We need a new bellows suction cup for robot vacuum grippers, size 30 in the range. Customers are picking glass and other clean parts, and they don't want a ring or any residue left behind. Cups wear out and get thrown away, so this has to be cheap. Plan on 50,000 a year. People change them by hand, on a wetted fitting.

At 60 kPa below atmosphere it should lift 1.9 kg slowly and upright, with about double that pull before it lets go. It should draw the part up toward the tool by itself with that load on. We want a stroke of 12.4 mm, and it should settle on parts lying up to 15 degrees out of square. Some pumps reach 90 kPa; there it should hold 55 N straight off and, once drawn shut, 41 N along the surface. Our neighbouring sizes let go like a piston 0.82 times their lip diameter, so use that. Keep it under 30 mm tall at rest, and remember that grippers carry these at 45 mm centres. It works indoors, with parts up to 60 °C.

It has to go on the push-in fittings we already sell. The stem is 11.5 mm across, with a 13.5 mm bead starting 2.5 mm below the fitting's shoulder and a 30 degree nose. We have a toolroom, plastic and rubber moulding, turning, milling and an assembly bench, plus outside suppliers for stampings, springs, castings and coatings.

The designer's answer:

## What the vacuum has to do

The payload weighs 1.9 × 9.81 = 18.6 N, and the pull-off force should be about twice that. Working back through the piston rule, 37.3 N at 0.06 MPa needs 621 mm², which is 28.1 mm across, or a lip of about 34 mm.

I take a 34 mm lip. Its piston is 0.82 × 34 = 27.9 mm across, with an area of 610 mm².

- At 60 kPa: 0.06 × 610 = 36.6 N, a factor of 1.97 on the payload.
- At 90 kPa: 0.09 × 610 = 55 N.
- Along the surface: 41 N under a 55 N clamping force needs a friction coefficient of 41 / 55 = 0.75.

The difficult requirement is that the cup closes itself with the load hanging on it. At 60 kPa, at most 36.6 − 18.6 = 18 N is left over to bend the wall, so the bellows has to be soft. At 90 kPa the same wall must not crumple.

## One fold, and a stiff neck

| Choice | Option | Result |
|---|---|---|
| Folds | Two, each as deep as the one chosen | A second fold adds about 15 mm: 41 mm tall against 30 |
| | **One deep fold** | 26 mm tall; the stroke comes from both cones |
| Lower cone | 1.3 mm, like the upper | Bending stiffness rises by (1.3 / 0.9)³ = 3, so the 10 N or so to fold could rise toward 30 N; at most 18 N is spare |
| | **0.9 mm at the rim, 1.0 mm near the waist** | Should fold with the load on, by a thin margin |
| Neck | Soft wall alone | 2.45 × 2 mm of wall at 10 MPa has a hoop stiffness of only 49 N per unit strain |
| | **Soft wall inside a stiff ring** | The ring adds about 1,000 N per unit strain (1.04 mm² of PA6 at about 1,000 MPa) |

Two shallower folds could fit the height, but they would add another thin waist to strip off the mould core. One fold is enough.

## The fold and its end stop

From the bottom up, the cup is a flared lip, a narrow waist, a lower cone, a rim band, an upper cone and a thick neck.

**Lip.** It tapers from about 1.1 mm near the waist to a rounded edge 0.4 mm thick, so that it drapes over the workpiece. The sealing face is smooth.

**Waist.** This is the hinge. An outside radius of 1.2 mm and an inside radius of 2.7 mm leave 0.74 mm of wall and a 20.7 mm bore.

**Lower cone.** It turns inside out during the stroke. Its inside lies at 42 degrees and its outside at 43, so it thickens toward the waist, which helps it to stay round under vacuum.

**Rim band.** It is 36 mm outside, 31 mm inside and 2.5 mm high. It acts as a hoop between the two cones.

The rim's underside starts 9.9 mm above the lip's edge. Once it lands there, the upper cone flattens to give the remaining 2.5 mm. At 12.4 mm of stroke the chamber's ceiling is 15.5 − 12.4 = 3.1 mm above the workpiece. It then rests on the folded waist: about 1.1 mm of lip and 1.0 mm of cone, with the open part of the bend between them. The wall stops the stroke and also springs the cup open again when the line is vented.

For tilt, the lip's edge moves 17 × tan 15° = 4.6 mm up or down, well inside the 9.9 mm gap.

## Keeping the fitting in

The throat is 11 mm across and 2.5 mm long. It stretches 0.5 mm over the 11.5 mm stem and seals there. Below it, a 13.5 mm pocket takes the bead, which stands out from the stem by 1 mm a side and catches under the throat. A 0.3 mm chamfer at the throat's foot clears the radius between stem and bead.

Under load the bead tries to widen the neck and slip out. The ring sits at exactly that height, in a groove between the top flange and the collar. Its bore and the groove's root are both 18.4 mm, so it resists widening without squeezing the pocket. The flange overhangs the root by 0.8 mm a side to keep the ring in.

The wall behind the groove carries the pull. Its area is π/4 × (18.4² − 13.5²) = 123 mm², so 55 N gives 0.45 MPa. The groove's corners are rounded to R0.5.

## Materials and moulding

Silicone would stand far more than 60 °C, but it can leave a residue on glass. Nitrile rubber can stain. A soft TPU suits clean parts and wear, and moulds quickly. At 50,000 a year, a mould for each piece is justified.

| Piece | Material | Process | What it asks of the shape |
|---|---|---|---|
| Cup body | TPU, 81 Shore A | Injection moulding | Two slides for the waist and ring groove; parting line at the lip's outer edge |
| Neck ring | PA6 | Injection moulding | Plain hoop, 0.6 mm wall, the same both ways up |

The body's core forms the chamber and the sealing face, so no parting line crosses the seal. To come off the core, the waist stretches from 20.7 to 31 mm, or by half, which this TPU can take. The flat ceiling gives the ejector a face to lift the cup by. The pocket has 0.5 degrees of draft and opens downward. I gate at the neck, so that the melt runs from thick to thin.

The fittings come from our own range as they stand. There are no cables or hoses on the cup; air leaves through the stem.

## Putting the ring on, and changing the cup

1. Hang the body by its ceiling on a post, so that the bellows takes none of the push.
2. Wet the flange. Hold the ring above it with a funnel closed under the ring, since the flange's edge is square.
3. Push both straight down. The 20 mm flange squeezes through the 18.4 mm bore, the funnel opens at the collar, and the ring snaps into its groove.
4. Check that the ring lies level, and sample for leaks, stroke and pull-off force.

The user wets the stem and pushes it in until its shoulder meets the top face. A worn cup is replaced whole.

## Check against the brief

- **1.9 kg at 60 kPa, about double in hand:** not shown yet. The piston rule gives 36.6 N, a factor of 1.97, but the lower cone as drawn may buckle at about 35 N (see 55 N below). Once stiffened, it has to hold this pull too.
- **Closing with the load on:** to be tested. I estimate at least 20.5 N of lift against 18.6 N until the rim nears the lip. That margin is thin, and a batch of TPU only a few Shore points harder would use it up. Hardness needs checking on every delivery.
- **12.4 mm stroke:** missed on vacuum alone. I estimate 12.0 mm at 90 kPa and 9.7 mm at 60 kPa with the payload. The full 12.4 mm needs about 10 N of push from the tool. A softer wall would close further but crumple sooner. So I ask the buyer, before the body's mould is cut: is 9.7 mm of lift with the load enough, if the full 12.4 mm is there only when the tool presses down on a part?
- **15 degrees out of square:** the geometry allows it with the cup open, as on landing; the sealing is to be tested. Drawn shut, the cup has no such freedom.
- **55 N at 90 kPa:** missed as drawn. The area gives 55 N, but the thin lower cone may buckle into lobes if more than about 35 N holds the cup open. That is the price of its softness. As 35 N falls short of 55 N, the lower cone as drawn must be stiffened against lobes before release, and then pass both this pull and the test of closing with the load on. Still to be worked out is a wall that stays round up to 55 N at 90 kPa, yet folds at 60 kPa with the 18.6 N payload on it. The model does not have this stiffening yet; it still shows the soft lower cone.
- **41 N along the surface at 90 kPa:** to be tested with the cup shut. It depends on a friction coefficient of 0.75, so wet glass will hold less.
- **Under 30 mm tall:** met, 26 mm.
- **45 mm centres:** met. Even with the upper cone completely flat, the rim reaches 2 × (11.5 + 7.65 + 1) = 40.3 mm.
- **Existing fittings, changed by hand:** the given sizes match. The force is to be tested; I estimate 59 N to push a wetted stem in and 88 N to pull it out, which is a firm pull by hand.
- **No marks, parts up to 60 °C:** to be tested on clean glass, hot and cold, because the TPU's stiffness changes with temperature.
- **Cheap at 50,000 a year:** not costed. There are two mouldings and one snap; the price per cup, with its share of both moulds, has to be worked out before release.

One moulding risk remains. The collar is about 4.7 mm thick beside an upper cone of 1.3 mm, so it may sink. I accept that, because it is not a sealing face.

design.py (build123d, millimetres) builds the pieces and their assembly, and ends with product, the parts list, where each made piece names the folder of its shop programs. Its other words: bodies: what moves as one, the first standing still; joins: how the copies of a body hold; joints: a tree, each at 0 in the pose drawn; holds_by: the pair that keeps a setting, or hand, or load; order: each copy with the way it comes from, and how far; show: about six seconds of the product at work; flexes: a piece that bends as the hinge; part_of: the larger machine; yearly: how many are made in a year; spec: the ratings, loads, sizes and flows of such a product; turn: leaves its place by turning; tools: tool points with their payload.

FILE: design.py
"""Bellows suction cup, nominal size 30, without fitting: a one-piece TPU body and a stiff ring round its neck."""

from math import cos, pi, radians, sin, tan

from build123d import *


HEIGHT = 26

# Lip; angles are measured from the plane that it rests on
LIP_D = 34
LIP_EDGE_R = 0.2  # a feather edge that drapes over the workpiece; the thinnest that the melt fills
LIP_BACK_ANGLE = 29
LIP_FACE_ANGLE = 21  # the smooth sealing face; the lip thickens toward the waist

# Bellows; it takes only about 10 N to fold, so that the working vacuum draws it shut with the payload on it
WAIST_R = 1.2
LOWER_ANGLE = 43
UPPER_ANGLE = 44
CONE_D = 34  # where both cones meet the rim band
RIM_D = 36
RIM_Z = 10.3
RIM_H = 2.5
LOWER_WALL = 0.9  # at the rim band; thin, because this cone turns inside out
LOWER_INSIDE_ANGLE = 42  # it thickens toward the waist, which keeps it round under vacuum
WAIST_INSIDE_R = 2.7  # thins the waist to a hinge of 0.74 and leaves a bore of 20.7
UPPER_WALL = 1.3
CHAMBER_D = 31  # inside the rim band; the waist stretches by half to come off the core
RIM_FOLD_R = 0.8  # both corners inside the rim band

# Neck
COLLAR_D = 23
COLLAR_BLEND_R = 3
FLANGE_D = 20
FLANGE_H = 2.5
RING_CATCH = 0.8  # how far the flange overhangs the root of the ring's groove
GROOVE_R = 0.5  # both corners of that root, since the load hangs on the wall behind them

THROAT_D = 11  # seals by stretching over a stem of about 11.5
THROAT_H = 2.5
THROAT_RELIEF = 0.3  # clears the radius between stem and bead
POCKET_D = 13.5  # the stem's bead catches under the throat, inside the ring
POCKET_R = 0.3  # small, to leave the bead a flat shoulder
POCKET_DRAFT = 0.5
POCKET_DEPTH = 10.5  # from the mounting face to the ceiling, which lands on the folded waist and ends the stroke
POCKET_FOOT_R = 0.5
CEILING_R = 1  # where the upper cone hinges under the collar

# Neck ring; it sits on the groove's root without squeezing it, so that the pocket keeps its size
RING_D = 19.6
RING_H = 2
RING_CHAMFER = 0.3  # at both ends of the bore: the lead-in, and room for the groove's corners
RING_LEAD_ANGLE = 30  # of those chamfers, from the axis

# Ratings
STROKE = 12.4
TILT = 15  # each way, about any level axis
GRAMS = 7
WORKING_BAR = 0.6  # below the outside air
GREATEST_BAR = 0.9
PISTON_AREA = pi * (0.82 * LIP_D) ** 2 / 4  # what the vacuum acts on at pull-off, as in the neighbouring sizes
PULL_OFF_N = round(GREATEST_BAR / 10 * PISTON_AREA)
SLIDE_OFF_N = 41  # along the workpiece, at the greatest vacuum
SAFETY = 2
PAYLOAD_KG = round(WORKING_BAR / 10 * PISTON_AREA / SAFETY / 9.81, 1)

RIM_TOP = RIM_Z + RIM_H
RIM_INSET = (CONE_D - CHAMBER_D) / 2
RING_Z = HEIGHT - FLANGE_H - RING_H
SEAT_D = FLANGE_D - 2 * RING_CATCH
CEILING_Z = HEIGHT - POCKET_DEPTH
SHOULDER_Z = HEIGHT - THROAT_H
RING_LEAD_H = RING_CHAMFER / tan(radians(RING_LEAD_ANGLE))


def meet(a, a_angle, b, b_angle):
    """Where two lines of the half section cross, each given by a point (r, z) and its angle."""
    a_slope, b_slope = tan(radians(a_angle)), tan(radians(b_angle))
    r = (b[1] - a[1] + a_slope * a[0] - b_slope * b[0]) / (a_slope - b_slope)
    return r, a[1] + a_slope * (r - a[0])


def on_lip_edge(angle):
    """A point of the lip's rounded edge, at an angle from its top toward the outside."""
    return LIP_D / 2 - LIP_EDGE_R * (1 - sin(radians(angle))), LIP_EDGE_R * (1 + cos(radians(angle)))


def corners(sketch, *points):
    """The sketch's vertices at these points."""
    return [sketch.vertices().sort_by_distance((*point, 0))[0] for point in points]


# Corners of the half section (r, z), before they are rounded: outside
LIP_BACK = on_lip_edge(LIP_BACK_ANGLE)
LOWER_ROOT = (CONE_D / 2, RIM_Z)
UPPER_ROOT = (CONE_D / 2, RIM_TOP)
WAIST = meet(LIP_BACK, -LIP_BACK_ANGLE, LOWER_ROOT, LOWER_ANGLE)
COLLAR_FOOT = (COLLAR_D / 2, RIM_TOP + (CONE_D - COLLAR_D) / 2 * tan(radians(UPPER_ANGLE)))
GROOVE_FOOT = (SEAT_D / 2, RING_Z)
GROOVE_TOP = (SEAT_D / 2, RING_Z + RING_H)

# Inside
LIP_FACE = on_lip_edge(180 + LIP_FACE_ANGLE)
LOWER_FOLD = (CHAMBER_D / 2, RIM_Z - RIM_INSET * tan(radians(LOWER_ANGLE)) + LOWER_WALL / cos(radians(LOWER_ANGLE)))
UPPER_FOLD = (CHAMBER_D / 2, RIM_TOP + RIM_INSET * tan(radians(UPPER_ANGLE)) - UPPER_WALL / cos(radians(UPPER_ANGLE)))
WAIST_FOLD = meet(LIP_FACE, -LIP_FACE_ANGLE, LOWER_FOLD, LOWER_INSIDE_ANGLE)
POCKET_FOOT = (POCKET_D / 2 + (SHOULDER_Z - CEILING_Z) * tan(radians(POCKET_DRAFT)), CEILING_Z)
CEILING = meet(POCKET_FOOT, 0, UPPER_FOLD, -UPPER_ANGLE)
POCKET_TOP = (POCKET_D / 2, SHOULDER_Z)
THROAT_FOOT = (THROAT_D / 2, SHOULDER_Z)
MOUTH = (THROAT_D / 2, HEIGHT)

# The whole bellows bends when the neck rocks
PIVOT_Z = WAIST[1] + (RIM_Z - WAIST[1]) / 4
# How far the rim band sinks until it lies on the lip
RIM_TRAVEL = RIM_Z - 2 * LIP_EDGE_R


def make_cup_body():
    with BuildPart() as body:
        with BuildSketch(Plane.XZ) as section:
            with BuildLine():
                # The lip's edge
                ThreePointArc(LIP_FACE, on_lip_edge(90), LIP_BACK)
                # Up the outside: lip, lower cone, rim band, upper cone, collar, ring groove, top flange
                Polyline(LIP_BACK, WAIST, LOWER_ROOT, (RIM_D / 2, RIM_Z), (RIM_D / 2, RIM_TOP), UPPER_ROOT)
                Polyline(UPPER_ROOT, COLLAR_FOOT, (COLLAR_D / 2, RING_Z), GROOVE_FOOT, GROOVE_TOP)
                Polyline(GROOVE_TOP, (FLANGE_D / 2, HEIGHT - FLANGE_H), (FLANGE_D / 2, HEIGHT), MOUTH)
                # Down the inside: throat, pocket, ceiling, chamber, sealing face
                Polyline(MOUTH, THROAT_FOOT, POCKET_TOP, POCKET_FOOT, CEILING)
                Polyline(CEILING, UPPER_FOLD, LOWER_FOLD, WAIST_FOLD, LIP_FACE)
            make_face()
            # The two folds
            fillet(corners(section, WAIST), WAIST_R)
            fillet(corners(section, WAIST_FOLD), WAIST_INSIDE_R)
            fillet(corners(section, LOWER_FOLD, UPPER_FOLD), RIM_FOLD_R)
            # Blends of the upper cone into the collar and the ceiling
            fillet(corners(section, COLLAR_FOOT), COLLAR_BLEND_R)
            fillet(corners(section, CEILING), CEILING_R)
            # Root of the ring's groove
            fillet(corners(section, GROOVE_FOOT, GROOVE_TOP), GROOVE_R)
            # Pocket and throat
            fillet(corners(section, POCKET_TOP), POCKET_R)
            fillet(corners(section, POCKET_FOOT), POCKET_FOOT_R)
            chamfer(corners(section, THROAT_FOOT), THROAT_RELIEF)
        revolve(axis=Axis.Z)
    return body.part


def make_neck_ring():
    """A stiff hoop that keeps the neck from widening, so that the fitting's bead stays in under load. It goes on either way up."""
    with BuildPart() as ring:
        with BuildSketch(Plane.XZ):
            with BuildLine():
                Polyline(
                    (SEAT_D / 2 + RING_CHAMFER, 0), (RING_D / 2, 0), (RING_D / 2, RING_H), (SEAT_D / 2 + RING_CHAMFER, RING_H),
                    (SEAT_D / 2, RING_H - RING_LEAD_H), (SEAT_D / 2, RING_LEAD_H), close=True,
                )
            make_face()
        revolve(axis=Axis.Z)
    return ring.part


if __name__ == "__main__":
    cup_body, neck_ring = make_cup_body(), make_neck_ring()
    assembly = Compound(children=[
        Location((0, 0, 0)) * cup_body,  # Cup body-1
        Location((0, 0, RING_Z)) * neck_ring,  # Neck ring-1
    ])

product = {
    "name": "Bellows suction cup, size 30",
    "yearly": 50000,
    "part_of": "vacuum gripper of a robot",
    "pieces": {
        "Cup body": {"folder": "cup_body", "material": "TPU", "finish": "translucent #d8d9cc plastic"},  # 81 Shore A
        "Neck ring": {"folder": "neck_ring", "material": "PA6", "finish": "#b4bd14 plastic"},
    },
    "bodies": {"lip": ["Cup body-1"], "neck": ["Neck ring-1"]},
    # The ring is caught between collar and flange; what gives is the soft flange, not a barb on an arm
    "joins": [["Neck ring-1", "Cup body-1", "snap"]],
    # The vacuum draws the bellows shut, and the wall is its own guide and return spring.
    "joints": [
        {"name": "bellows", "type": "turn-slide", "on": "lip", "moves": "neck", "at": [0, 0, PIVOT_Z], "axis": [0, 0, -1], "about": [0, 1, 0],
         "range": {"slide": [0, STROKE], "turn": [-TILT, TILT]}, "flexes": "Cup body-1", "holds_by": "load"},
    ],
    # The only supply is the host's vacuum, through the neck: there are no drives, boards or cables
    "tools": [{"on": "Cup body-1", "at": [0, 0, 0], "payload_kg": PAYLOAD_KG}],
    # The body hangs by its ceiling on a post, so that the bellows takes none of the push. One gripper holds the ring, and the other's jaws close into a funnel under it.
    # Both go straight down with about 40 N: the funnel leads the wetted, square-edged flange into the ring's bore and opens at the collar, and the ring goes on until it snaps in
    "order": [
        {"put": ["Cup body-1"]},
        {"put": ["Neck ring-1"], "from": [0, 0, 1], "travel": 2 * (FLANGE_H + RING_H)},
    ],
    "show": [
        {"move": {"bellows.turn": TILT}, "seconds": 0.8},
        {"move": {"bellows.turn": -TILT}, "seconds": 1.2},
        {"move": {"bellows.turn": 0, "bellows.slide": 1}, "seconds": 0.8},
        {"move": {"bellows.slide": RIM_TRAVEL}, "seconds": 1.2},
        {"move": {"bellows.slide": RIM_TRAVEL}, "seconds": 1},
        {"move": {"bellows.slide": 0}, "seconds": 1},
    ],
    "spec": {
        "size": [RIM_D, RIM_D, HEIGHT],
        "grams": GRAMS,
        "loads": [
            {"on": "Cup body-1", "newtons": PULL_OFF_N, "way": [0, 0, 1], "at": [(THROAT_D + POCKET_D) / 4, 0, SHOULDER_Z]},
            {"on": "Cup body-1", "newtons": SLIDE_OFF_N, "way": [1, 0, 0], "at": [THROAT_D / 2, 0, HEIGHT - THROAT_H / 2]},
        ],
        "flows": [{"of": "air", "bar": -GREATEST_BAR, "in": [0, 0, 1], "out": [0, 0, HEIGHT - 1], "bore": 10}],
    },
}
